Builders of very small radio-controlled aircraft need a hobby servo: a position servo that turns a control horn to the angle set by the receiver's pulses. It must be small and light, since every gram counts in the air. It flies in dry weather and works in short moves, with an occasional jammed surface. Builders like to see the gears from outside, to spot a stripped tooth. It is a cheap product, made at 100,000 a year.

The maker is an ordinary small-drives works with electronics assembly, metalworking and plastics shops, toolmakers, and catalogue suppliers of motors, sensors, bearings and cable.

| Need | Target or limit |
|---|---|
| Opening in the airframe | 19.8 × 8.3 mm |
| Mounting | two 1.6 mm screws, 23.8 mm apart |
| Depth below the mounting face | at most 13 mm |
| Overall height; length over the mounts | at most 24 mm; 31 mm |
| Mass without lead and plug | 2.5 g |
| Speed at 4.8 V, unloaded | 600°/s |
| Stall torque, which the drive must also survive | 39 mN·m at 4.8 V; 59 mN·m at 6 V |
| Working load | 0.13 kg at 10 mm from the axis, held within 2° |
| Travel | at least 75° each way |
| Command | pulse every 20 ms; 1.5 ms at the middle, 10 µs per degree |
| Supply | 4.8 to 6 V; 1.2 W when stalled at 6 V |
| Horn | 3.8 mm, 20-tooth spline; 1.7 mm thread-forming screw |
| Receiver connection | JR plug, three contacts at 2.54 mm; reach at least 130 mm |

## Design

**1. What the opening and the horn demand**

The 8.3 mm opening governs everything. I make the body 8 mm wide with 0.5 mm walls, which leaves 7 mm inside for motor, sensor and gears.

The working load is 0.13 kg × 9.81 × 10 mm = 13 mN·m. The strength case is the 6 V stall, 59 mN·m, which is 5.9 N at a 10 mm horn.

**2. A motor that stands beside the sensor**

A 7 mm motor has no clearance in the room, so I take a 6 × 9 mm coreless one. It is light, and its ironless rotor starts quickly. Its 30 Ω winding draws 6 V / 30 Ω = 0.2 A, or 1.2 W.

Laid along the case, can and shaft take 12.2 mm and the 6 mm potentiometer brings that to 18.2 of the 18.4 mm inside. The shaft would also need a crown gear. Standing upright at the far end, the motor keeps all axes parallel, so plain spur gears do.

The potentiometer sits under the output and is turned by it directly. Beside the output it would need another gear, whose backlash would enter the reading.

**3. The ratio: speed against stall torque**

The motor runs at 24,000 rpm on 4.8 V and stalls at 0.33 mN·m on 6 V. I reckon with 75 % efficiency in a greased train.

- Speed allows at most 24,000 × 6 / 600 = 240 : 1.
- The 6 V torque asks for 59 / (0.98 × 0.33 × 0.75) = 243 : 1, as a standing motor gets only 98 % of full drive (section 9).

No ratio meets both, even without scatter. I choose 225 : 1 and favour speed: 640°/s, but 55 mN·m.

**4. Five meshes folded onto three gear axes**

Wheels can be about 6.6 mm across. Four meshes would save a gear. With the last two at 2.5 : 1, the others need 6 : 1 each, so a 42-tooth wheel of module 0.15 wants a 7-tooth pinion. Its root radius is about 0.36 mm, so a 0.8 mm bore would cut through it. So there are five:

| Mesh | Teeth | Module | Wheel face |
|---|---|---|---|
| Motor to gear 1 | 9 : 36 | 0.15 mm | 0.8 mm |
| Gear 1 to 2 | 14 : 42 | 0.15 mm | 0.75 mm |
| Gear 2 to 3 | 14 : 42 | 0.15 mm | 0.8 mm |
| Gear 3 to 4 | 12 : 30 | 0.2 mm | 1.35 mm |
| Gear 4 to output | 8 : 20 | 0.3 mm | 2.55 mm |

The last four share a centre distance of 4.22 mm. Gears 2 and 4 therefore run on one pin, and gear 3 runs on the potentiometer's shaft below the output gear. Overlapping wheels stand 0.25 mm apart.

**5. Teeth that must live through a stall**

The last mesh carries 59 mN·m / 3 mm = 20 N. With a form factor of about 0.45, the root stress is 20 / (2.55 × 0.3 × 0.45) = 58 MPa, against about 65 MPa yield for acetal. Module 0.2 at the same face would give 87 MPa and fail. Gear 3 to 4 is worse off: 59 / 2.5 / 3 mm = 7.9 N, and 7.9 / (1.35 × 0.2 × 0.45) = 65 MPa, right at yield. A 1.5 mm face would bring that to 58 MPa, but isn't in the model yet. The 25° flanks, full round roots and shifted profiles make pinion and wheel about equally strong.

Acetal is light, runs well in grease and can be moulded at this volume. Metal gears would take a stall more easily, but mass and price rule them out. The controller halves the drive after half a second of stall.

**6. Holding the output without a ball bearing**

The 3.9 mm journal runs in the top case with 0.03 mm of play. A collar under the roof makes the bearing 1.16 mm long. Mesh and horn force together give about 28 N / (3.9 × 1.06 mm) = 7 MPa behind the lead-in, before leverage. A ball bearing would add mass and cost. The potentiometer's shaft steadies the lower end.

A push on the horn passes through gear 3 to a boss on the deck; a pull ends on the collar. The potentiometer has 0.2 mm of end play each way, more than the gears' float, so its wiper takes neither.

A lug on the output gear meets two ribs at ±90°. At 59 mN·m, with the horn pushed in, the flank carries about 20.6 N on 0.87 × 0.49 mm, or 48 MPa. Moist nylon yields at about 45 MPa, so commands end 2° before the stops. An outside push can still reach them, so the contact must grow.

**7. Three thin shells that show the gears**

Unfilled PA6 fills a 0.5 mm wall and is translucent there. Polycarbonate is clearer, but our moulder fills it only from 1 mm; the room would shrink to 6 mm and the wheels would not fit.

- The middle case carries the motor, the potentiometer and, in its 0.6 mm deck, both pins.
- The top case carries the ears, the output bearing and the sockets for the pin tips. A turret covers only the tall output wheel and gear 4's pinion.
- The bottom cover closes the wiring bay.

Each shell opens in a two-plate mould with 0.5° of draft and no slides. Pegs of 1 mm press into 0.98 mm sockets. The ears are on the top case, so a push on the horn pulls at the upper seam; that seam is also bonded.

**8. How the small pieces are made**

- Gears 1 and 2 and the pinion are moulded with their bores.
- Gears 3 and 4 have long pinions. They are moulded round a pilot, which a drill opens.
- The output gear is moulded in one piece with its spline and lug.
- The pins are 420 stainless wire, cropped, hardened and ground to 0.78 mm.
- The label is die-cut PET film and bridges the lower seam.
- Motor, potentiometer and lead with plug are bought.

**9. Board, wires and lead**

A microcontroller compares pulse and potentiometer and drives an H-bridge. I prefer it to a fixed servo chip because it can limit a stall. It gives a standing motor at most 98 % of full drive: 0.98 × 1.2 W + 0.02 W for the logic = 1.196 W, where full drive would take 1.22 W. It also raises its drive until the potentiometer shows no error, as drive set by the error alone would leave 1.5° under the working load. The 11 × 6.8 mm board is held between ribs, with no screws.

Two motor wires and three potentiometer wires have loops, so the board can be lifted out for soldering. The 150 mm lead leaves near the bottom and enters the airframe first. A tongue on the middle case leaves 0.7 mm for its 0.9 mm cores and so grips them.

**10. Order of assembly**

1. Press both pins into the deck.
2. Press the pinion onto the motor; glue motor and potentiometer in from below.
3. Drop on gears 2, 1, 3 and 4, and grease them.
4. Back the potentiometer's shaft through the open bay and press the output gear home.
5. Bond and press on the top case.
6. Solder the wires and lay in the board.
7. Press on the bottom cover, with the lead in its notch.
8. Apply the label; check travel and current.

The board can be reached by lifting the label and cover. The gears cannot be changed.

**11. Check against the brief**

| Target | Verdict |
|---|---|
| Opening | Met: 19.4 × 8.1 mm, label included, in 19.8 × 8.3 mm |
| Mounting screws | Met: 1.7 mm holes, 23.8 mm apart |
| Depth, height, length | Met: 11.5, 21.6 and 27.8 mm, against 13, 24 and 31 mm |
| Mass 2.5 g | Missed: about 2.66 g (shells and label 1.03, motor 0.90, potentiometer 0.22, gears 0.34, board 0.11, pins 0.06) |
| 600°/s | To be tested: the motor's 24,000 rpm gives 640°/s, and drag in the greased train may take up that margin, which would call for a faster motor |
| 39 mN·m at 4.8 V | Met by calculation: 55 × 4.8 / 6 = 44; even 67 % efficiency would do |
| 59 mN·m at 6 V | Missed: 55; survival at 59 is not shown, as gear 3 to 4 reaches yield |
| Working load within 2° | To be tested: the controller raises its drive until the potentiometer shows no error, since with full drive only at 5° of error the load would cost 13 / 44 × 5° = 1.5°, and drag in the train might take the rest; bearing play and backlash may reach about 2°, which a steady load takes up and the potentiometer sees, but a reversing load knocks through them |
| Travel and command | Travel met: 88° each way by command; the response to the pulse is to be tested |
| Supply, 1.2 W | Not shown: 1.196 W holds at 30 Ω, but a winding under 29.9 Ω passes the limit, so the drive must be set for the motor's lowest resistance; at full drive the motor alone would reach the limit, and logic adds about 0.02 W, so a standing motor gets 98 % |
| Occasional jam | Not shown: half drive still feeds about 0.6 W to the stalled winding; its heating must be worked out, and the drive cut further if need be |
| Horn | Met: 20-tooth, 3.8 mm spline and 1.3 mm pilot |
| Plug and reach | Met: JR plug, 150 mm lead |
| Visible gears | To be tested on tinted mouldings |
| Cheap at 100,000 a year | Not costed; to be priced before release |

These weak spots remain, and the proofs they call for are open:

- The teeth have little or no reserve at 59 mN·m, and running into a hard block at full speed may strip them.
- Bores must hold 0.005 mm; first shots must prove the fits.
- The control's damping must be proved on the real motor before release, since a different rotor inertia, or the drive that rises while an error lasts, could make it hunt.
- There are no seals and no fuse.

The model below still lacks what follows, and each step holds up its release:

1. Ask the buyer whether 55 mN·m at 6 V will do; 59 would take 243 : 1, and turn at only 592°/s.
2. Work out how much nylon can be hollowed out round the motor and potentiometer, and ask the buyer about any excess left over 2.5 g.
3. Widen wheel 4's face, and enlarge the contact between lug and stop ribs.

design.py (build123d, millimetres) builds the pieces and their assembly, and ends with product, the parts list, where each made piece names the folder of its shop programs. Its other words: bodies: what moves as one, the first standing still; joins: how the copies of a body hold; joints: a tree, each at 0 in the pose drawn; stops: copies that meet at the end of a range; couples: gears, screws, belts and cables; cables: drawn only; order: each copy with the way it comes from, and how far; show: about six seconds of the product at work; part_of: the larger machine; yearly: how many are made in a year; spec: the ratings, loads, sizes and flows of such a product; drives: what moves each axis; tools: tool points with their payload.

FILE: design.py
"""Ultra-micro servo, 2.5 g class: three translucent shells, a five-mesh acetal train, a coreless motor and a potentiometer."""
from collections import namedtuple
from functools import cache
from math import acos, cos, degrees, pi, prod, radians, sin, tan

from build123d import *

# The servo's own frame: X along the case from the lead's end, Y across it, Z from the bottom toward the spline.

# Case
LENGTH, WIDTH, HEIGHT = 19.4, 8, 16
WALL, CORNER_R, DRAFT = 0.5, 0.9, 0.5
LOWER_SEAM, UPPER_SEAM = 3.5, 11.5
BOTTOM_EDGE_R, ROOF_EDGE_R = 0.4, 0.25
RIDGE_X, RIDGE_R, EAVE_Z = 14.5, 5, 14.6
TURRET_R, LOBE_R, TURRET_TOP, TURRET_BLEND = 3.95, 2.3, 18.7, 4
BOSS_D, BOSS_A_TOP, BOSS_B_TOP = 2, 19.1, 16.8
EAR_SPAN, EAR_W, EAR_T, EAR_EDGE_R, EAR_PITCH, EAR_HOLE = 27.8, 7.8, 1.1, 0.2, 23.8, 1.7  # clearance for 1.6 mm mounting screws
PEG_D, PEG_INSET, LOWER_PEG, UPPER_PEG, COLUMN_D = 1, 1, 2.7, 1.6, 1.5
ROOF_RIB_X, ROOF_RIB_D = 10.9, 0.8
SEAT_RIB_D, END_RIB_Z, END_RIB_ANGLE, INNER_RIB_ANGLE = 0.8, 6.8, 25, 135  # two pairs of ribs centre the motor
LABEL_L, LABEL_W, LABEL_R, LABEL_T, LABEL_Z = 16.2, 8, 0.9, 0.1, 6.8
# Bores, sockets and pins are held to 0.005 and lengths along the gears to 0.02; the shells' sizes hold once they have taken up the moisture of room air
PLAY, JOURNAL_PLAY, PIN_PLAY, PRESS = 0.02, 0.03, 0.01, 0.02  # on the diameter
FLOAT, LEAD_IN = 0.04, 0.1  # end float at each thrust face, and the chamfer at each mouth
MOTOR_SEAT_PLAY, POT_SEAT_PLAY = 0.08, 0.2  # on the diameter, for the bought units' scatter and for glue
DECK_TOP, DECK_T, PINION_HOLE, MOTOR_LEDGE_W, SEAT_Z, SOCKET_WEB_Z = 11.15, 0.6, 2.4, 0.8, 8, 7.8
BAY_R, BAY_END, INSIDE_R, FLOOR_R, TURRET_ROOF = 3.4, 0.7, 1.2, 0.15, 0.45
DECK_FOOT, CEILING = DECK_TOP - DECK_T, TURRET_TOP - TURRET_ROOF

# Gear train, 225 : 1. Shift, tip and foot are in modules from the pitch circle, and make pinion and wheel equally strong.
# A flank ends at its foot, just under the lowest point that its mate touches; a full round fills the root from there.
Teeth = namedtuple("Teeth", "count module shift tip foot")


def mesh(counts, module, shift, tips, feet):
    return Teeth(counts[0], module, shift, tips[0], feet[0]), Teeth(counts[1], module, -shift, tips[1], feet[1])


PRESSURE_ANGLE, CENTRE_PLAY = 25, 0.02  # the wider centres give the backlash
MOTOR_PINION, WHEEL_1 = mesh((9, 36), 0.15, 0.35, (1.25, 0.95), (0.65, 0.95))
PINION_1, WHEEL_2 = PINION_2, WHEEL_3 = mesh((14, 42), 0.15, 0.25, (1.3, 1), (0.7, 1.05))
PINION_3, WHEEL_4 = mesh((12, 30), 0.2, 0.2, (1.25, 0.95), (0.6, 1))
PINION_4, OUTPUT_WHEEL = mesh((8, 20), 0.3, 0.2, (1.15, 0.85), (0.45, 0.8))
FACE_1, FACE_2, FACE_3, FACE_4, OUTPUT_FACE = 0.8, 0.75, 0.8, 1.35, 2.55
DECK_GAP, LAYER_GAP, TIP_GAP = 0.15, 0.25, 0.1  # overlapping wheels stay apart with all end float and tilt taken up
GATES, DIMPLE_D, DIMPLE_DEPTH, GATE_ORBIT = 3, 0.8, 0.1, 1.8  # the gates' stubs lie sunk in the backs of wheels 1 and 2


def tip_radius(teeth):
    return teeth.module * (teeth.count / 2 + teeth.tip)


def centres(pinion, wheel):
    return pinion.module * (pinion.count + wheel.count) / 2 + CENTRE_PLAY


OUTPUT_X = 4
PIN_A_X = OUTPUT_X + centres(PINION_4, OUTPUT_WHEEL)
PIN_B_X = PIN_A_X + centres(PINION_1, WHEEL_2)
MOTOR_X = PIN_B_X + centres(MOTOR_PINION, WHEEL_1)
LEVEL_1 = DECK_TOP + DECK_GAP  # under wheel 2 and pinion 1
LEVEL_2 = LEVEL_1 + FACE_2 + LAYER_GAP  # under wheels 1 and 3
LEVEL_3 = LEVEL_2 + FACE_3 + LAYER_GAP  # under wheel 4
LEVEL_4 = LEVEL_3 + FACE_4 + LAYER_GAP  # under the output wheel
TRAIN_TOP, THRUST_D = LEVEL_4 + OUTPUT_FACE, 1.7
SHAFT_BOSS_D, SHAFT_BOSS_TOP, POST_FOOT = 2.2, LEVEL_2 - FLOAT, LEVEL_2 + FACE_1 + FLOAT
PIN_BORE, SHAFT_BORE, PIN_CHAMFER = 0.8, 1, 0.08
PIN_D, POT_SHAFT_D = PIN_BORE - PLAY, SHAFT_BORE - PLAY
PIN_A_FOOT, PIN_A_LENGTH, PIN_B_FOOT, PIN_B_LENGTH, PIN_BOSS_D, SOCKET_FLOOR = 9.6, 9, 10.4, 5.9, 1.9, 0.3

# Output
JOURNAL_D, JOURNAL_TOP, SPLINE_D, SPLINE_TOP, SPLINE_NOSE = 3.9, 19.1, 3.8, 21.6, 0.7
BEARING_D, COLLAR_R = JOURNAL_D + JOURNAL_PLAY, 2.35  # a collar under the roof lengthens the bearing
SPLINE_TEETH, SPLINE_DEPTH, SPLINE_ROOT_W, SPLINE_FLARE = 20, 0.15, 0.12, 0.68  # takes the 3.8 mm, 20-tooth horn of this class
HORN_PILOT, HORN_PILOT_DEPTH = 1.3, 3.9  # takes two diameters of a 1.7 mm thread-forming horn screw
TRAVEL, LUG_ANGLE, LUG_R, LUG_GAP, STOP_ANGLE = 90, 36, 3.3, 0.08, 15  # the stop lug and the two ribs that it meets

# Coreless motor and potentiometer
MOTOR_D, MOTOR_L, MOTOR_FACE, BRUSH_CAP_L, MOTOR_SHAFT_D, MOTOR_SHAFT_L, MOTOR_OHMS = 6, 9, 10.1, 1.2, 0.6, 3.2, 30
MOTOR_PINION_L, PINION_HUB_D, PINION_HUB_L = 2.4, 2, 1.2
KNURL_RIBS, KNURL_RISE, KNURL_GROOVE_R, KNURL_GROOVE_ORBIT = 8, 0.015, 0.12, 0.39
MOTOR_TAG, MOTOR_TAG_Y = (0.8, 0.5, 0.4), 1.9
CAN_WALL, CAN_FRONT, MAGNET_D, MAGNET_L, COIL_T, AIR_GAP = 0.35, 0.8, 4.2, 6, 0.25, 0.15
POT_D, POT_T, POT_FLAT, POT_WALL, POT_FACE = 6, 2.5, 2.7, 0.6, DECK_FOOT
POT_SHAFT_TOP, POT_TAIL, POT_KEY_FLAT, POT_KEY_L = 17.2, 0.3, 0.3, 1.2
POT_END_PLAY = 0.2  # each way, on the sprung wiper: more than the gears' float, so that a push on the horn ends on the deck and a pull on the collar
POT_TAG, POT_TAG_X, POT_TAG_PITCH = (0.2, 0.6, 0.9), -1.8, 1.3

# Board, its ribs and the wiring
BOARD_L, BOARD_W, BOARD_T, BOARD_R, BOARD_X, BOARD_PLAY = 11, 6.8, 0.6, 1.4, 7.2, 0.1
BOARD_Z = LOWER_SEAM - BOARD_PLAY - BOARD_T  # shut in between the ends of four ribs in the cover and two in the middle case
BOARD_RIB_D, BOARD_RIB_PITCH, SLIP = 0.9, 7, 0.05
LEAD_D, LEAD_LENGTH = 0.9, 150
WIRE_D, WIRE_BEND, WIRE_LOOP_X = 0.4, 1.25, 8
TONGUE_SLIP, LEAD_SQUEEZE = 0.1, 0.2
TONGUE_TIP = WALL + LEAD_D - LEAD_SQUEEZE
LEAD_Z, NOTCH_W = (WALL + TONGUE_TIP) / 2, 3 * LEAD_D + 0.1
LEAD_PAD_X, LEAD_PAD_L, LEAD_PAD_PITCH, POT_PAD_X, MOTOR_PAD_X, MOTOR_PAD_Y = -2.9, 1.6, 1.1, -4.45, 4.15, 2.4  # from the board's middle
PLUG_L, PLUG_W, PLUG_T, PLUG_PITCH, PLUG_KEY = 14, 7.8, 2.6, 2.54, 0.7  # JR receiver plug
PLUG_ENTRY, PLUG_SOCKET, PLUG_WINDOW = (2, 1.6, 1.6), (6, 0.9, 0.9), (3.5, 1.5, 0.4)

SLOPE = tan(radians(DRAFT))
UP = (Align.CENTER, Align.CENTER, Align.MIN)
DOWN = (Align.CENTER, Align.CENTER, Align.MAX)
PEGS = [(x, y) for x in (PEG_INSET, LENGTH - PEG_INSET) for y in (PEG_INSET - WIDTH / 2, WIDTH / 2 - PEG_INSET)]
DECK_HOLES = [(OUTPUT_X, SHAFT_BORE), (MOTOR_X, PINION_HOLE)]
EAR_HOLES = [(LENGTH / 2 + side * EAR_PITCH / 2, 0) for side in (-1, 1)]


def polar(radius, angle):
    return radius * cos(radians(angle)), radius * sin(radians(angle))


# ---- Outlines

def case_outline():
    with BuildSketch() as outline:
        with Locations((LENGTH / 2, 0)):
            RectangleRounded(LENGTH, WIDTH, CORNER_R)
    return outline.sketch


def room_outline(radius, start=WALL, end=LENGTH - WALL):
    with BuildSketch() as outline:
        with Locations(((start + end) / 2, 0)):
            RectangleRounded(end - start, WIDTH - 2 * WALL, radius)
    return outline.sketch


def cover_room_outline():
    """The room in a cover, with a column in each corner that carries a peg."""
    with BuildSketch() as outline:
        add(room_outline(CORNER_R - WALL))
        with Locations(PEGS):
            Circle(COLUMN_D / 2, mode=Mode.SUBTRACT)
        fillet(outline.vertices(), FLOOR_R)
    return outline.sketch


def ribbed(room, x, diameter):
    """A room with a half-round rib on each side wall."""
    with BuildSketch() as outline:
        add(room)
        with Locations([(x, side * (WIDTH / 2 - WALL)) for side in (-1, 1)]):
            Circle(diameter / 2, mode=Mode.SUBTRACT)
    return outline.sketch


def round_outline(x, diameter):
    with BuildSketch() as outline:
        with Locations((x, 0)):
            Circle(diameter / 2)
    return outline.sketch


def sector(inner_r, outer_r, middle, angle):
    """A piece of a ring, centred on the direction middle."""
    with BuildSketch() as outline:
        Circle(outer_r)
        Circle(inner_r, mode=Mode.SUBTRACT)
        Polygon((0, 0), *(polar(2 * outer_r, middle + side * angle / 2) for side in (-1, 1)), align=None, mode=Mode.INTERSECT)
    return outline.sketch


def turret_outline(inset=0):
    """The round turret over the output, with its lobe over pin A."""
    with BuildSketch() as outline:
        with Locations((OUTPUT_X, 0)):
            Circle(TURRET_R - inset)
        with Locations((PIN_A_X, 0)):
            Circle(LOBE_R - inset)
        fillet(outline.vertices().filter_by(lambda v: abs(v.Y) > 1), TURRET_BLEND + inset)
    return outline.sketch


def over_roof():
    """All that lies above the roof, which falls toward the motor's end; seen from the side."""
    fall = (HEIGHT - EAVE_Z) / (LENGTH - RIDGE_X)
    with BuildSketch(Plane.XZ) as outline:
        Polygon((-1, HEIGHT), (RIDGE_X, HEIGHT), (LENGTH + 1, EAVE_Z - fall), (LENGTH + 1, SPLINE_TOP), (-1, SPLINE_TOP), align=None)
        fillet([v for v in outline.vertices() if abs(v.X - RIDGE_X) < 0.01], RIDGE_R)
    return outline.sketch


def flatted(diameter, flat, corner_r=0):
    """A circle with a flat on its +X side."""
    with BuildSketch() as outline:
        Circle(diameter / 2)
        with Locations((flat, 0)):
            Rectangle(diameter, diameter, align=(Align.MIN, Align.CENTER), mode=Mode.SUBTRACT)
        if corner_r:
            fillet(outline.vertices().filter_by(lambda v: v.X > 0), corner_r)
    return outline.sketch


@cache
def toothed(teeth, tooth_at):
    """An involute spur outline with full round roots, and a tooth centred on the angle tooth_at."""
    count, module, shift, _, foot = teeth
    pressure, pitch_r = radians(PRESSURE_ANGLE), module * count / 2
    base_r, foot_r, tip_r = pitch_r * cos(pressure), pitch_r - module * foot, tip_radius(teeth)

    def roll(radius):
        return acos(min(base_r / radius, 1))

    def half_angle(radius):
        return degrees((pi / 2 + 2 * shift * tan(pressure)) / count + tan(pressure) - pressure - tan(roll(radius)) + roll(radius))

    half_gap = radians(180 / count - half_angle(foot_r))
    lean = half_gap + roll(foot_r)
    root_r = foot_r * (cos(half_gap) - sin(half_gap) * (1 - sin(lean)) / cos(lean))
    radii = [foot_r + (tip_r - foot_r) * k / 5 for k in range(6)]
    with BuildSketch() as outline:
        with BuildLine():
            for k in range(count):
                middle = tooth_at + k * 360 / count
                rising, falling = ([polar(r, middle + side * half_angle(r)) for r in radii] for side in (-1, 1))
                Spline(rising)
                RadiusArc(rising[-1], falling[-1], -tip_r)
                Spline(falling)
                ThreePointArc(falling[0], polar(root_r, middle + 180 / count), polar(foot_r, middle + 360 / count - half_angle(foot_r)))
        make_face()
    return outline.sketch


def gap_at(teeth, angle):
    return toothed(teeth, angle + 180 / teeth.count)


def at(z, sketch):
    return Pos(0, 0, z) * sketch


def drafted(z, sketch, height, end_r=0):
    """A prism from the plane z whose walls lean in by the draft, its far end rounded by end_r; a negative height goes down."""
    with BuildPart() as prism:
        extrude(at(z, sketch), abs(height), dir=(0, 0, height))
        draft(prism.faces().filter_by(lambda f: abs(f.normal_at().Z) < 0.5), Plane((0, 0, z), z_dir=(0, 0, height)), DRAFT)
        if end_r:
            fillet(prism.edges().group_by(Axis.Z)[-1 if height > 0 else 0], end_r)
    return prism.part


def bore(diameter, depth):
    """A hole with a lead-in at its mouth, which is z = 0; a negative depth goes down."""
    radius, inward = diameter / 2, 1 if depth > 0 else -1
    with BuildPart() as hole:
        with BuildSketch(Plane.XZ):
            Polygon((0, 0), (radius + LEAD_IN, 0), (radius, inward * LEAD_IN), (radius, depth), (0, depth), align=None)
        revolve()
    return hole.part


def peg(length):
    """A round peg from z = 0; a negative length goes down."""
    with BuildPart() as stud:
        with BuildSketch():
            Circle(PEG_D / 2)
        extrude(amount=length)
        chamfer(stud.edges().group_by(Axis.Z)[-1 if length > 0 else 0], LEAD_IN)
    return stud.part


# ---- Shells, each finished in a two-plate mould

def ears():
    with BuildPart() as flange:
        with BuildSketch(Plane.XY.offset(UPPER_SEAM)):
            with Locations((LENGTH / 2, 0)):
                SlotOverall(EAR_SPAN, EAR_W)
        extrude(amount=EAR_T)
        fillet(flange.edges().group_by(Axis.Z)[-1], EAR_EDGE_R)
        with Locations([(x, y, UPPER_SEAM) for x, y in EAR_HOLES]):
            Cylinder(EAR_HOLE / 2, EAR_T, align=UP, mode=Mode.SUBTRACT)
    return flange.part


def top_case_skin():
    with BuildPart() as skin:
        # Gear housing with its sloping roof
        add(drafted(UPPER_SEAM, case_outline(), HEIGHT - UPPER_SEAM + 1))
        extrude(over_roof(), WIDTH, both=True, mode=Mode.SUBTRACT)
        roof_edges = skin.edges().filter_by(lambda e: e.bounding_box().min.Z > (UPPER_SEAM + EAVE_Z) / 2)
        fillet(roof_edges.filter_by(lambda e: abs(e.center().Y) > WIDTH / 4 or abs(e.center().X - LENGTH / 2) > LENGTH / 2 - WALL), ROOF_EDGE_R)
        # Turret and the bosses over both pins
        add(drafted(HEIGHT - WALL, turret_outline(), TURRET_TOP - HEIGHT + WALL, ROOF_EDGE_R))
        for x, foot, top in ((PIN_A_X, TURRET_TOP, BOSS_A_TOP), (PIN_B_X, HEIGHT, BOSS_B_TOP)):
            add(drafted(foot, round_outline(x, BOSS_D), top - foot, ROOF_EDGE_R))
        add(ears())
    return skin.part


def top_case_room():
    with BuildPart() as room:
        add(drafted(UPPER_SEAM, ribbed(cover_room_outline(), ROOF_RIB_X, ROOF_RIB_D), HEIGHT - UPPER_SEAM))
        extrude(at(-WALL, over_roof()), WIDTH, both=True, mode=Mode.SUBTRACT)
        add(drafted(HEIGHT - WALL, turret_outline(WALL), CEILING - HEIGHT + WALL, FLOOR_R))
    return room.part


def make_top_case():
    with BuildPart() as case:
        add(top_case_skin())
        add(top_case_room(), mode=Mode.SUBTRACT)
        with Locations([(x, y, UPPER_SEAM) for x, y in PEGS]):
            add(peg(-UPPER_PEG))
        # Two stop ribs under the turret's roof
        with BuildSketch(Plane.XY.offset(CEILING)):
            with Locations((OUTPUT_X, 0)):
                for side in (-1, 1):
                    add(sector(BEARING_D / 2, TURRET_R - WALL / 2, side * (180 - TRAVEL - (LUG_ANGLE + STOP_ANGLE) / 2), STOP_ANGLE))
        extrude(amount=TRAIN_TOP + TIP_GAP - CEILING)
        # Output bearing, through collar and roof
        with Locations((OUTPUT_X, 0, TRAIN_TOP + FLOAT)):
            Cylinder(COLLAR_R, CEILING - TRAIN_TOP - FLOAT, align=UP)
            add(bore(BEARING_D, TURRET_TOP - TRAIN_TOP), mode=Mode.SUBTRACT)
        # Thrust posts over gears 4 and 1, with the sockets for the tips of both pins
        for x, mouth, ceiling, tip in ((PIN_A_X, TRAIN_TOP + FLOAT, CEILING, PIN_A_FOOT + PIN_A_LENGTH), (PIN_B_X, POST_FOOT, HEIGHT - WALL, PIN_B_FOOT + PIN_B_LENGTH)):
            with Locations((x, 0, mouth)):
                Cylinder(THRUST_D / 2, ceiling - mouth, align=UP)
                add(bore(PIN_D + PIN_PLAY, tip + TIP_GAP - mouth), mode=Mode.SUBTRACT)
    return case.part


def motor_seat_ribs(foot, angle):
    """A pair that stands a little into the can's room, with a lead-in at its foot."""
    with BuildPart() as ribs:
        with BuildSketch(Plane.XY.offset(foot)):
            with Locations([polar((MOTOR_D - PRESS + SEAT_RIB_D) / 2, side * angle) for side in (-1, 1)]):
                Circle(SEAT_RIB_D / 2)
        extrude(amount=MOTOR_FACE - foot)
        chamfer(ribs.edges().group_by(Axis.Z)[0], 2 * LEAD_IN)
    return ribs.part


def middle_case_room():
    """The bay, and over it the seats of potentiometer and motor with a well between them"""
    pot_play, motor_r = POT_SEAT_PLAY / 2, (MOTOR_D + MOTOR_SEAT_PLAY) / 2 + (MOTOR_FACE - LOWER_SEAM) * SLOPE
    pot_seat = Pos(OUTPUT_X, 0) * flatted(POT_D + POT_SEAT_PLAY, POT_FLAT + pot_play, INSIDE_R)
    well_start = OUTPUT_X + POT_FLAT + pot_play + WALL
    with BuildPart() as room:
        for outline, floor in ((ribbed(room_outline(BAY_R, BAY_END, LENGTH - BAY_END), BOARD_X, BOARD_RIB_D), SEAT_Z),
                               (room_outline(INSIDE_R, well_start, MOTOR_X - motor_r - WALL), DECK_FOOT),
                               (round_outline(MOTOR_X, 2 * motor_r), MOTOR_FACE)):
            add(drafted(LOWER_SEAM, outline, floor - LOWER_SEAM))
        add(drafted(MOTOR_FACE, round_outline(MOTOR_X, MOTOR_D - 2 * MOTOR_LEDGE_W), DECK_FOOT - MOTOR_FACE))
        # The potentiometer is centred by its shaft alone: its seat is wide, and only the flat keys it
        extrude(at(SEAT_Z, pot_seat), POT_FACE - SEAT_Z)
        extrude(at(SEAT_Z, offset(pot_seat, LEAD_IN)), LEAD_IN, taper=45)
    return room.part


def make_middle_case():
    with BuildPart() as case:
        add(drafted(LOWER_SEAM, case_outline(), UPPER_SEAM - LOWER_SEAM))
        add(middle_case_room(), mode=Mode.SUBTRACT)
        with Locations((MOTOR_X, 0)):
            add(motor_seat_ribs(END_RIB_Z, END_RIB_ANGLE))
            add(motor_seat_ribs(SEAT_Z, INNER_RIB_ANGLE))
        # Tongue that squeezes the lead against the bottom cover
        with Locations((0, 0, LOWER_SEAM)):
            Box(BAY_END, NOTCH_W - 2 * TONGUE_SLIP, LOWER_SEAM - TONGUE_TIP, align=(Align.MIN, Align.CENTER, Align.MAX))
        # The deck lies sunk inside the rim
        add(drafted(UPPER_SEAM, room_outline(BAY_R, PEG_INSET, LENGTH - PEG_INSET), DECK_TOP - UPPER_SEAM, FLOOR_R), mode=Mode.SUBTRACT)
        # Boss round the potentiometer's shaft, which carries gear 3 and is cut back for wheel 2
        with BuildSketch(Plane.XY.offset(DECK_TOP)):
            with Locations((OUTPUT_X, 0)):
                Circle(SHAFT_BOSS_D / 2)
            with Locations((PIN_A_X, 0)):
                Circle(tip_radius(WHEEL_2) + TIP_GAP, mode=Mode.SUBTRACT)
        extrude(amount=SHAFT_BOSS_TOP - DECK_TOP)
        # Openings for that shaft and the motor's pinion
        for x, diameter in DECK_HOLES:
            with Locations((x, 0, DECK_FOOT)):
                add(bore(diameter, SHAFT_BOSS_TOP - DECK_FOOT), mode=Mode.SUBTRACT)
        # Thrust faces under gears 2 and 1, and the bosses into which their pins are pressed
        for x, foot in ((PIN_A_X, PIN_A_FOOT), (PIN_B_X, PIN_B_FOOT)):
            with Locations((x, 0, foot - SOCKET_FLOOR)):
                Cylinder(PIN_BOSS_D / 2, DECK_TOP - foot + SOCKET_FLOOR, align=UP)
            with Locations((x, 0, LEVEL_1 - FLOAT)):
                Cylinder(THRUST_D / 2, DECK_GAP, align=DOWN)
                add(bore(PIN_D - PRESS, foot - LEVEL_1 + FLOAT), mode=Mode.SUBTRACT)
        # Sockets for the pegs of both covers
        for seam, floor in ((UPPER_SEAM, SOCKET_WEB_Z + WALL / 2), (LOWER_SEAM, SOCKET_WEB_Z - WALL / 2)):
            with Locations([(x, y, seam) for x, y in PEGS]):
                add(bore(PEG_D - PRESS, floor - seam), mode=Mode.SUBTRACT)
    return case.part


def lead_notch():
    with BuildPart() as notch:
        with Locations((-WALL, 0, WALL)):
            Box(3 * WALL, NOTCH_W, LOWER_SEAM - WALL, align=(Align.MIN, Align.CENTER, Align.MIN))
    return notch.part


def make_bottom_cover():
    with BuildPart() as cover:
        add(drafted(LOWER_SEAM, case_outline(), -LOWER_SEAM, BOTTOM_EDGE_R))
        add(drafted(LOWER_SEAM, cover_room_outline(), WALL - LOWER_SEAM), mode=Mode.SUBTRACT)
        add(lead_notch(), mode=Mode.SUBTRACT)
        # Four ribs that the board lies on
        with Locations((BOARD_X, 0, WALL)):
            with GridLocations(BOARD_RIB_PITCH, WIDTH - 2 * WALL, 2, 2):
                Cylinder(BOARD_RIB_D / 2, BOARD_Z - WALL, align=UP)
        with Locations([(x, y, LOWER_SEAM) for x, y in PEGS]):
            add(peg(LOWER_PEG))
    return cover.part


def make_label():
    with BuildPart() as label:
        with BuildSketch():
            RectangleRounded(LABEL_L, LABEL_W, LABEL_R)
        extrude(amount=LABEL_T)
    return label.part


# ---- Gear train

def compound_gear(lower, lower_face, upper, upper_face, bore_d, hub=0):
    """Two toothed outlines, one on the other, free on a shaft; hub is the length of a thrust hub under them."""
    with BuildPart() as gear:
        extrude(lower, lower_face, dir=(0, 0, 1))
        extrude(at(lower_face, upper), upper_face, dir=(0, 0, 1))
        if hub:
            Cylinder(THRUST_D / 2, hub, align=DOWN)
        with Locations((0, 0, -hub)):
            add(bore(bore_d, hub + lower_face + upper_face), mode=Mode.SUBTRACT)
    return gear.part


def dimpled(blank, back):
    with BuildPart() as gear:
        add(blank)
        with Locations((0, 0, back)):
            with PolarLocations(GATE_ORBIT, GATES):
                Cylinder(DIMPLE_D / 2, 2 * DIMPLE_DEPTH, mode=Mode.SUBTRACT)
    return gear.part


def make_gear_1():
    return dimpled(compound_gear(gap_at(PINION_1, 180), FACE_2 + LAYER_GAP, toothed(WHEEL_1, 0), FACE_1, PIN_BORE), FACE_2 + LAYER_GAP + FACE_1)


def make_gear_2():
    return dimpled(compound_gear(toothed(WHEEL_2, 0), FACE_2, gap_at(PINION_2, 180), LAYER_GAP + FACE_3, PIN_BORE), 0)


def make_gear_3():
    return compound_gear(toothed(WHEEL_3, 0), FACE_3, gap_at(PINION_3, 0), FACE_4 + 2 * LAYER_GAP - FLOAT, SHAFT_BORE)


def make_gear_4():
    return compound_gear(toothed(WHEEL_4, 180), FACE_4, gap_at(PINION_4, 180), LAYER_GAP + OUTPUT_FACE, PIN_BORE, hub=LAYER_GAP - FLOAT)


def make_output_gear():
    journal, top, seat = JOURNAL_TOP - LEVEL_4, SPLINE_TOP - LEVEL_4, POT_SHAFT_TOP - LEVEL_4
    with BuildPart() as gear:
        # Spline with its rounded nose
        Cylinder(SPLINE_D / 2, top, align=UP)
        fillet(gear.edges().sort_by(Axis.Z)[-1], SPLINE_NOSE)
        with BuildSketch(Plane.XY.offset(journal)):
            with PolarLocations(SPLINE_D / 2, SPLINE_TEETH):
                Polygon((-SPLINE_DEPTH, -SPLINE_ROOT_W / 2), (SPLINE_DEPTH, -SPLINE_FLARE / 2), (SPLINE_DEPTH, SPLINE_FLARE / 2), (-SPLINE_DEPTH, SPLINE_ROOT_W / 2), align=None)
        extrude(amount=top - journal, mode=Mode.SUBTRACT)
        # Journal and wheel
        Cylinder(JOURNAL_D / 2, journal, align=UP)
        extrude(toothed(OUTPUT_WHEEL, 0), OUTPUT_FACE, dir=(0, 0, 1))
        # Stop lug with flat flanks, which fills two tooth gaps on the side that never meshes
        extrude(sector(COLLAR_R + LUG_GAP, LUG_R, 180, LUG_ANGLE), CEILING - LUG_GAP - LEVEL_4, dir=(0, 0, 1))
        # Pilot for the horn screw
        with Locations((0, 0, top)):
            Cylinder(HORN_PILOT / 2, HORN_PILOT_DEPTH, align=DOWN, mode=Mode.SUBTRACT)
        # Bore for the potentiometer's shaft: round where it bends, then keyed; the shaft's tip seats on its floor
        add(bore(POT_SHAFT_D - PRESS, seat - POT_KEY_L + TIP_GAP), mode=Mode.SUBTRACT)
        extrude(flatted(POT_SHAFT_D - PRESS, POT_KEY_FLAT), seat, dir=(0, 0, 1), mode=Mode.SUBTRACT)
    return gear.part


def make_motor_pinion():
    """Only the thick hub is pressed over the knurl; under the teeth the shaft is plain. Pressed flush with the shaft's tip."""
    with BuildPart() as pinion:
        Cylinder(PINION_HUB_D / 2, PINION_HUB_L, align=UP)
        extrude(at(PINION_HUB_L, gap_at(MOTOR_PINION, 180)), MOTOR_PINION_L - PINION_HUB_L, dir=(0, 0, 1))
        add(bore(MOTOR_SHAFT_D, MOTOR_PINION_L), mode=Mode.SUBTRACT)
    return pinion.part


def gear_pin(length):
    with BuildPart() as pin:
        Cylinder(PIN_D / 2, length, align=UP)
        chamfer(pin.edges().filter_by(GeomType.CIRCLE), PIN_CHAMFER)
    return pin.part


def make_pin_a():
    return gear_pin(PIN_A_LENGTH)


def make_pin_b():
    return gear_pin(PIN_B_LENGTH)


# ---- Board and bought units

def make_board():
    with BuildPart() as board:
        with BuildSketch():
            RectangleRounded(BOARD_L, BOARD_W, BOARD_R)
        extrude(amount=BOARD_T)
    return board.part


def make_motor_can():
    """The can with the magnet that stands in it; its front face is z = 0."""
    with BuildPart() as can:
        Cylinder(MOTOR_D / 2, MOTOR_L - BRUSH_CAP_L, align=DOWN)
        chamfer(can.edges().sort_by(Axis.Z)[-1], LEAD_IN)
        with Locations((0, 0, -CAN_FRONT)):
            Cylinder(MOTOR_D / 2 - CAN_WALL, MOTOR_L, align=DOWN, mode=Mode.SUBTRACT)
            Cylinder(MAGNET_D / 2, MAGNET_L, align=DOWN)
        Cylinder((MOTOR_SHAFT_D + PLAY) / 2, MOTOR_L, align=DOWN, mode=Mode.SUBTRACT)
    return can.part


def make_motor_brush_cap():
    with BuildPart() as cap:
        Cylinder(MOTOR_D / 2 - SLIP, BRUSH_CAP_L, align=DOWN)
        with Locations([(0, side * MOTOR_TAG_Y, -BRUSH_CAP_L) for side in (-1, 1)]):
            Box(*MOTOR_TAG, align=DOWN)
    return cap.part


def make_motor_rotor():
    """The shaft with its ironless winding, a cup round the magnet."""
    foot, coil_r = BRUSH_CAP_L - MOTOR_L + SLIP, MAGNET_D / 2 + AIR_GAP
    with BuildPart() as rotor:
        with Locations((0, 0, foot)):
            Cylinder(coil_r + COIL_T, -foot - CAN_FRONT - 2 * AIR_GAP, align=UP)
        with Locations((0, 0, -CAN_FRONT - MAGNET_L - SLIP)):
            Cylinder(coil_r, MAGNET_L, align=UP, mode=Mode.SUBTRACT)
        with Locations((0, 0, foot)):
            Cylinder(MOTOR_SHAFT_D / 2, MOTOR_SHAFT_L - foot, align=UP)
        chamfer(rotor.edges().sort_by(Axis.Z)[-1], MOTOR_SHAFT_D / 8)
        # Fine straight knurl for the pinion's hub
        with BuildSketch(Plane.XY.offset(MOTOR_SHAFT_L - MOTOR_PINION_L)):
            Circle(MOTOR_SHAFT_D / 2 + KNURL_RISE)
            with PolarLocations(KNURL_GROOVE_ORBIT, KNURL_RIBS):
                Circle(KNURL_GROOVE_R, mode=Mode.SUBTRACT)
        extrude(amount=PINION_HUB_L - LEAD_IN)
    return rotor.part


def make_pot_body():
    """Its front face is z = 0."""
    with BuildPart() as body:
        extrude(flatted(POT_D, POT_FLAT, INSIDE_R), -POT_T)
        chamfer(body.edges().group_by(Axis.Z)[-1], LEAD_IN)
        Cylinder(SHAFT_BORE / 2, POT_T, align=DOWN, mode=Mode.SUBTRACT)
        with Locations((0, 0, -POT_T / 2)):
            Cylinder(POT_FLAT - WALL, POT_T - 2 * POT_WALL, mode=Mode.SUBTRACT)
        with Locations([(POT_TAG_X, k * POT_TAG_PITCH, -POT_T) for k in (-1, 0, 1)]):
            Box(*POT_TAG, align=DOWN)
    return body.part


def make_pot_shaft():
    """The shaft with the disc that carries the wiper; its tail stands out behind, for the anvil of the press."""
    top = POT_SHAFT_TOP - POT_FACE
    with BuildPart() as shaft:
        with Locations((0, 0, top)):
            Cylinder(POT_SHAFT_D / 2, top + POT_T + POT_TAIL, align=DOWN)
        with Locations((POT_KEY_FLAT, 0, top)):
            Box(POT_SHAFT_D, POT_SHAFT_D, POT_KEY_L, align=(Align.MIN, Align.CENTER, Align.MAX), mode=Mode.SUBTRACT)
        chamfer(shaft.edges().group_by(Axis.Z)[-1], LEAD_IN)
        with Locations((0, 0, -POT_T / 2)):
            Cylinder(POT_FLAT - WALL - AIR_GAP, POT_T - 2 * POT_WALL - 2 * POT_END_PLAY)
    return shaft.part


def make_plug():
    """Three sockets for 0.64 mm square pins, keyed by two bevels; the wires enter at x = 0."""
    with BuildPart() as plug:
        Box(PLUG_L, PLUG_W, PLUG_T, align=(Align.MIN, Align.CENTER, Align.MIN))
        chamfer(plug.edges().filter_by(Axis.X).group_by(Axis.Z)[0], PLUG_KEY)
        for y in (-PLUG_PITCH, 0, PLUG_PITCH):
            with Locations((0, y, PLUG_T / 2)):
                Box(*PLUG_ENTRY, align=(Align.MIN, Align.CENTER, Align.CENTER), mode=Mode.SUBTRACT)
            with Locations((PLUG_L, y, PLUG_T / 2)):
                Box(*PLUG_SOCKET, align=(Align.MAX, Align.CENTER, Align.CENTER), mode=Mode.SUBTRACT)
            with Locations((PLUG_L / 2, y, PLUG_T)):
                Box(*PLUG_WINDOW, align=DOWN, mode=Mode.SUBTRACT)
    return plug.part



LYING = Location((0, 0, WIDTH / 2), (90, 0, 0))
OUTWARD, INWARD = [0, -1, 0], [0, 1, 0]
LABEL_PLACE = Location((LENGTH / 2, WIDTH / 2 - (LABEL_Z - LOWER_SEAM) * SLOPE, LABEL_Z), (DRAFT - 90, 0, 0))


def spot(x, y, z):
    return [round(v, 3) for v in (x, -z, y + WIDTH / 2)]


def way(x, y, z):
    return [x, -z, y]


LEAD_RUN, LEAD_DRIFT, LOOP_R, TWIST_L, LAST_R, FAN_L = 27, 2.5, 15, 30, 12, 5
BACK_Y = 2 * LOOP_R - LEAD_DRIFT
BACK_X = round(LEAD_LENGTH - 2 * LEAD_RUN - pi * (LOOP_R + LAST_R / 2) - FAN_L)
PLUG_X, PLUG_Y = BACK_X + LAST_R, BACK_Y - LAST_R - FAN_L


def lead_core(k, colour):
    """k is 1 for the core nearest the label, 0 for the middle one, -1 for the lowest."""
    z, under, out = WIDTH / 2 + k * LEAD_D, BOARD_Z - LEAD_D / 2, [-1, 0, 0]
    points = [(spot(BOARD_X + LEAD_PAD_X + LEAD_PAD_L / 3, k * LEAD_PAD_PITCH, under), out), (spot(BAY_END, k * LEAD_D, LEAD_Z), out), (spot(0, k * LEAD_D, LEAD_Z), out),
              ([-7, -0.8, z + 0.4], out), ([-14, -1.1, z + 0.2], [-1, -0.1, 0]), ([-22, -2, z + 0.1], [-1, -0.13, 0]), ([-LEAD_RUN, -LEAD_DRIFT, z], out),
              ([-LEAD_RUN - LOOP_R, LOOP_R - LEAD_DRIFT, z], [0, 1, 0]), ([-LEAD_RUN, BACK_Y, z], [1, 0, 0])]
    for step in range(4):
        up, across = polar(k * LEAD_D, 30 * step)
        sink = (WIDTH - PLUG_T) / 2
        points.append(([BACK_X - TWIST_L * (1 - step / 3), BACK_Y + across, up + WIDTH / 2 - sink * step / 3], [1, 0, -sink / TWIST_L * (0 < step < 3)]))
    points += [([PLUG_X + k * pitch, PLUG_Y + y, PLUG_T / 2], [0, -1, 0]) for pitch, y in ((LEAD_D, FAN_L + 1), (PLUG_PITCH, 0), (PLUG_PITCH, -PLUG_ENTRY[0]))]
    return {"d": LEAD_D, "finish": colour + " plastic", "through": [["case", p, d] for p, d in points]}


def inner_wire(colour, points):
    return {"d": WIRE_D, "finish": colour + " plastic", "through": [["case", spot(*point), way(*heading)] for point, heading in points]}


# Each inner wire has a loop, so that the board lifts out to be soldered
def pot_wire(k, colour):
    y, pad_x, high = k * POT_TAG_PITCH, BOARD_X + POT_PAD_X, POT_FACE - POT_T - POT_TAG[2] + WIRE_D / 2
    low = high - 2 * WIRE_BEND
    return inner_wire(colour, [((OUTPUT_X + POT_TAG_X + POT_TAG[0] / 2, y, high), (1, 0, 0)), ((WIRE_LOOP_X, y, high), (1, 0, 0)),
                               ((WIRE_LOOP_X + WIRE_BEND, y, high - WIRE_BEND), (0, 0, -1)), ((WIRE_LOOP_X, y, low), (-1, 0, 0)),
                               ((pad_x + WIRE_BEND, y, low), (-1, 0, 0)), ((pad_x, y, low - WIRE_BEND), (0, 0, -1)), ((pad_x, y, BOARD_Z + BOARD_T), (0, 0, -1))])


def motor_wire(side, colour):
    tag_z, low, inner = MOTOR_FACE - MOTOR_L - MOTOR_TAG[2] / 2, WALL + WIRE_D, WIRE_D / 2 + SLIP
    return inner_wire(colour, [((MOTOR_X - MOTOR_TAG[0] / 2, side * MOTOR_TAG_Y, tag_z), (-1, 0, 0)), ((WIRE_LOOP_X, side * inner, low), (-1, 0, 0)),
                               ((WIRE_LOOP_X - WIRE_BEND, side * (inner + WIRE_BEND), low), (0, side, 0)), ((WIRE_LOOP_X, side * (inner + 2 * WIRE_BEND), low), (1, 0, 0)),
                               ((BOARD_X + MOTOR_PAD_X, side * MOTOR_PAD_Y, BOARD_Z - WIRE_D / 2), (1, 0, 0))])


if __name__ == "__main__":
    assembly = Compound(children=[
        LYING * make_middle_case(),  # Middle case-1
        LYING * make_top_case(),  # Top case-1
        LYING * make_bottom_cover(),  # Bottom cover-1
        LYING * LABEL_PLACE * make_label(),  # Label-1
        LYING * Pos(PIN_A_X, 0, PIN_A_FOOT) * make_pin_a(),  # Pin A-1
        LYING * Pos(PIN_B_X, 0, PIN_B_FOOT) * make_pin_b(),  # Pin B-1
        LYING * Pos(MOTOR_X, 0, MOTOR_FACE) * make_motor_can(),  # Motor can-1
        LYING * Pos(MOTOR_X, 0, MOTOR_FACE - MOTOR_L + BRUSH_CAP_L) * make_motor_brush_cap(),  # Motor brush cap-1
        LYING * Pos(MOTOR_X, 0, MOTOR_FACE) * make_motor_rotor(),  # Motor rotor-1
        LYING * Pos(MOTOR_X, 0, MOTOR_FACE + MOTOR_SHAFT_L - MOTOR_PINION_L) * make_motor_pinion(),  # Motor pinion-1
        LYING * Pos(PIN_B_X, 0, LEVEL_1) * make_gear_1(),  # Gear 1-1
        LYING * Pos(PIN_A_X, 0, LEVEL_1) * make_gear_2(),  # Gear 2-1
        LYING * Pos(OUTPUT_X, 0, LEVEL_2) * make_gear_3(),  # Gear 3-1
        LYING * Pos(PIN_A_X, 0, LEVEL_3) * make_gear_4(),  # Gear 4-1
        LYING * Pos(OUTPUT_X, 0, LEVEL_4) * make_output_gear(),  # Output gear-1
        LYING * Pos(OUTPUT_X, 0, POT_FACE) * make_pot_body(),  # Potentiometer body-1
        LYING * Pos(OUTPUT_X, 0, POT_FACE) * make_pot_shaft(),  # Potentiometer shaft-1
        LYING * Pos(BOARD_X, 0, BOARD_Z) * make_board(),  # Control board-1
        Location((PLUG_X, PLUG_Y, 0), (0, 0, -90)) * make_plug(),  # Plug-1
    ])

SHELL, SMOKE_BLUE = "PA6", "clear #39456e plastic"
MOTOR = f"coreless DC motor 6 x 9, knurled shaft, {MOTOR_OHMS} Ohm, 1.8 mN m/A, 6 V 0.2 A stalled, 24000 rpm at 4.8 V"
POT = "servo potentiometer 6 mm, 5 kOhm linear, 220 degrees, stainless D shaft 1 e7"
MESHES = [("gear 4", "output", PINION_4, OUTPUT_WHEEL, "Gear 4-1", "Output gear-1"), ("gear 3", "gear 4", PINION_3, WHEEL_4, "Gear 3-1", "Gear 4-1"),
          ("gear 2", "gear 3", PINION_2, WHEEL_3, "Gear 2-1", "Gear 3-1"), ("gear 1", "gear 2", PINION_1, WHEEL_2, "Gear 1-1", "Gear 2-1"),
          ("rotor", "gear 1", MOTOR_PINION, WHEEL_1, "Motor pinion-1", "Gear 1-1")]
HORN_R = 10
# Teeth, pins, thrust faces and the output's journal run in silicone grease, which gives the train 75 %
MOTOR_TORQUE, EFFICIENCY = 0.00033, 0.75  # N m, stalled on 6 V behind the bridge at full drive
STANDING_DRIVE = 0.98  # the controller's limit for a standing motor, which keeps the servo within 1.2 W
STALL_TORQUE = round(STANDING_DRIVE * MOTOR_TORQUE * EFFICIENCY * prod(wheel.count / pinion.count for _, _, pinion, wheel, _, _ in MESHES), 3)  # 0.055 N m on 6 V, 0.044 on 4.8 V
WORKING_TORQUE, LISTED_STALL = 0.013, 0.059

product = {
    "name": "Ultra-micro servo, 2.5 g",
    "yearly": 100000,
    "pieces": {
        "Top case": {"folder": "top_case", "material": SHELL, "finish": SMOKE_BLUE},
        "Middle case": {"folder": "middle_case", "material": SHELL, "finish": SMOKE_BLUE},
        "Bottom cover": {"folder": "bottom_cover", "material": SHELL, "finish": SMOKE_BLUE},
        "Label": {"folder": "label", "material": "PET", "finish": "#e8742a plastic"},
        "Pin A": {"folder": "pin_a", "material": "stainless steel 420", "finish": "stainless steel"},
        "Pin B": {"folder": "pin_b", "material": "stainless steel 420", "finish": "stainless steel"},
        **{name: {"folder": name.lower().replace(" ", "_"), "material": "acetal (POM)", "finish": "white plastic"}
           for name in ("Motor pinion", "Gear 1", "Gear 2", "Gear 3", "Gear 4", "Output gear")},
        "Control board": {"folder": "control_board", "material": "FR4", "finish": "green plastic"},
        "Motor can": {"bought": MOTOR, "material": "steel", "finish": "nickel", "grams": 0.7},
        "Motor brush cap": {"bought": MOTOR, "material": "PA6", "finish": "white plastic", "grams": 0.05},
        "Motor rotor": {"bought": MOTOR, "material": "steel", "finish": "stainless steel", "grams": 0.15},
        "Potentiometer body": {"bought": POT, "material": "PA6", "finish": "black plastic", "grams": 0.12},
        "Potentiometer shaft": {"bought": POT, "material": "stainless steel", "finish": "stainless steel", "grams": 0.1},
        "Plug": {"bought": "JR servo lead plug, DC power supply and signal connector, 3 sockets at 2.54 mm, 6 V 3 A", "material": "PA6", "finish": "black plastic", "grams": 0.35},
    },
    "bodies": {"case": ["Middle case-1"], "output": ["Output gear-1", "Potentiometer shaft-1"], "gear 4": ["Gear 4-1"], "gear 3": ["Gear 3-1"],
               "gear 2": ["Gear 2-1"], "gear 1": ["Gear 1-1"], "rotor": ["Motor rotor-1", "Motor pinion-1"]},
    # The output gear also sits on the shaft's flat, and the pinion on a knurl. The board is shut in, and needs no join.
    # Pegs and ribs locate. A push on the horn crosses the upper seam, so its rim and pegs are also bonded with cyanoacrylate
    "joins": [["Top case-1", "Middle case-1", "press"], ["Top case-1", "Middle case-1", "glue"], ["Bottom cover-1", "Middle case-1", "press"],
              ["Pin A-1", "Middle case-1", "press"], ["Pin B-1", "Middle case-1", "press"],
              ["Motor can-1", "Middle case-1", "press"], ["Motor can-1", "Middle case-1", "glue"], ["Potentiometer body-1", "Middle case-1", "glue"],
              ["Motor pinion-1", "Motor rotor-1", "press"], ["Output gear-1", "Potentiometer shaft-1", "press"],
              ["Label-1", "Middle case-1", "glue"], ["Label-1", "Bottom cover-1", "glue"]],
    "joints": [{"name": "output", "type": "hinge", "on": "case", "moves": "output", "at": spot(OUTPUT_X, 0, TURRET_TOP), "axis": OUTWARD, "range": [-TRAVEL, TRAVEL]},
               *[{"name": name, "type": "hinge", "on": "case", "moves": name, "at": spot(x, 0, z), "axis": OUTWARD}
                 for name, x, z in (("gear 4", PIN_A_X, LEVEL_4), ("gear 3", OUTPUT_X, LEVEL_3), ("gear 2", PIN_A_X, LEVEL_2), ("gear 1", PIN_B_X, LEVEL_2), ("rotor", MOTOR_X, MOTOR_FACE))]],
    "stops": [{"joint": "output", "at": end, "between": ["Output gear-1", "Top case-1"]} for end in (-TRAVEL, TRAVEL)],
    "couples": [{"follows": fast, "drive": slow, "ratio": -wheel.count / pinion.count, "between": [a, b]} for fast, slow, pinion, wheel, a, b in MESHES],
    "drives": [{"joint": "output", "by": ["Motor can-1", "Motor rotor-1"], "rated": WORKING_TORQUE, "peak": STALL_TORQUE, "speed": 600, "brake": False}],
    "tools": [{"on": "Output gear-1", "at": spot(OUTPUT_X - HORN_R, 0, SPLINE_TOP), "payload_kg": 0.13}],  # at the outer hole of a horn
    # Supply rail: 4.8 to 6 V from the receiver, 0.2 A stalled; red core to J1.2, brown core (ground) to J1.1.
    # Logic rail: 3.3 V, 3 mA, from regulator U2; it feeds controller U1 and the potentiometer.
    # Command: a pulse every 20 ms, 1.5 ms at the middle and 10 microseconds a degree, to 2 degrees from the stops; orange core to J1.3, through R1 to U1.
    # U1 is a microcontroller: full drive from 5 degrees of error, and a drive that rises while a smaller error lasts.
    # A standing motor gets 98 % at most, and half after half a second of stall.
    # Motor: H-bridge Q1 to Q4 (0.46 A) with gate drivers Q5 and Q6, red wire from J2, blue from J3. Potentiometer: three wires from RV1, the wiper to U1's analog input.
    # Seen from the spline, plus on the motor's red wire turns the rotor clockwise and the output anticlockwise, and the wiper's voltage rises
    # There is no brake, fuse or stop button: without pulses the bridge is off.
    "cables": [lead_core(1, "#4a2c2a"), lead_core(0, "#c8203a"), lead_core(-1, "#dd8a2e"),
               pot_wire(1, "red"), pot_wire(0, "white"), pot_wire(-1, "black"), motor_wire(1, "red"), motor_wire(-1, "blue")],
    "order": [{"put": ["Middle case-1"]},
              {"put": ["Pin A-1", "Pin B-1"], "from": OUTWARD, "travel": 4},
              {"group": "motor", "steps": [{"put": ["Motor can-1", "Motor brush cap-1", "Motor rotor-1"]}, {"put": ["Motor pinion-1"], "from": OUTWARD, "travel": 3}]},
              {"put": ["@motor"], "from": INWARD, "travel": 14},
              {"put": ["Potentiometer body-1", "Potentiometer shaft-1"], "from": INWARD, "travel": 18},
              # The bay is still open, so that an anvil backs the shaft's tail while the output gear is pressed home
              *[{"put": [copy], "from": OUTWARD, "travel": 9} for copy in ("Gear 2-1", "Gear 1-1", "Gear 3-1", "Gear 4-1", "Output gear-1")],
              {"put": ["Top case-1"], "from": OUTWARD, "travel": 13},
              {"put": ["Control board-1"], "from": INWARD, "travel": 4},
              {"put": ["Bottom cover-1"], "from": INWARD, "travel": 7},
              {"put": ["Label-1"], "from": [0, 0, 1], "travel": 3},
              {"put": ["Plug-1"], "from": [0, 0, 1], "travel": 5}],
    "show": [{"move": {"output": 45}, "seconds": 1}, {"move": {"output": -45}, "seconds": 1.2}, {"move": {"output": TRAVEL}, "seconds": 1.4},
             {"move": {"output": -TRAVEL}, "seconds": 1.6}, {"move": {"output": 0}, "seconds": 1}],
    "part_of": "radio-controlled model aircraft",
    "spec": {"grams": 2.85,
             "volts": 6, "watts": 1.2, "loads": [{"joint": "output", "newton_metres": LISTED_STALL}]},
}
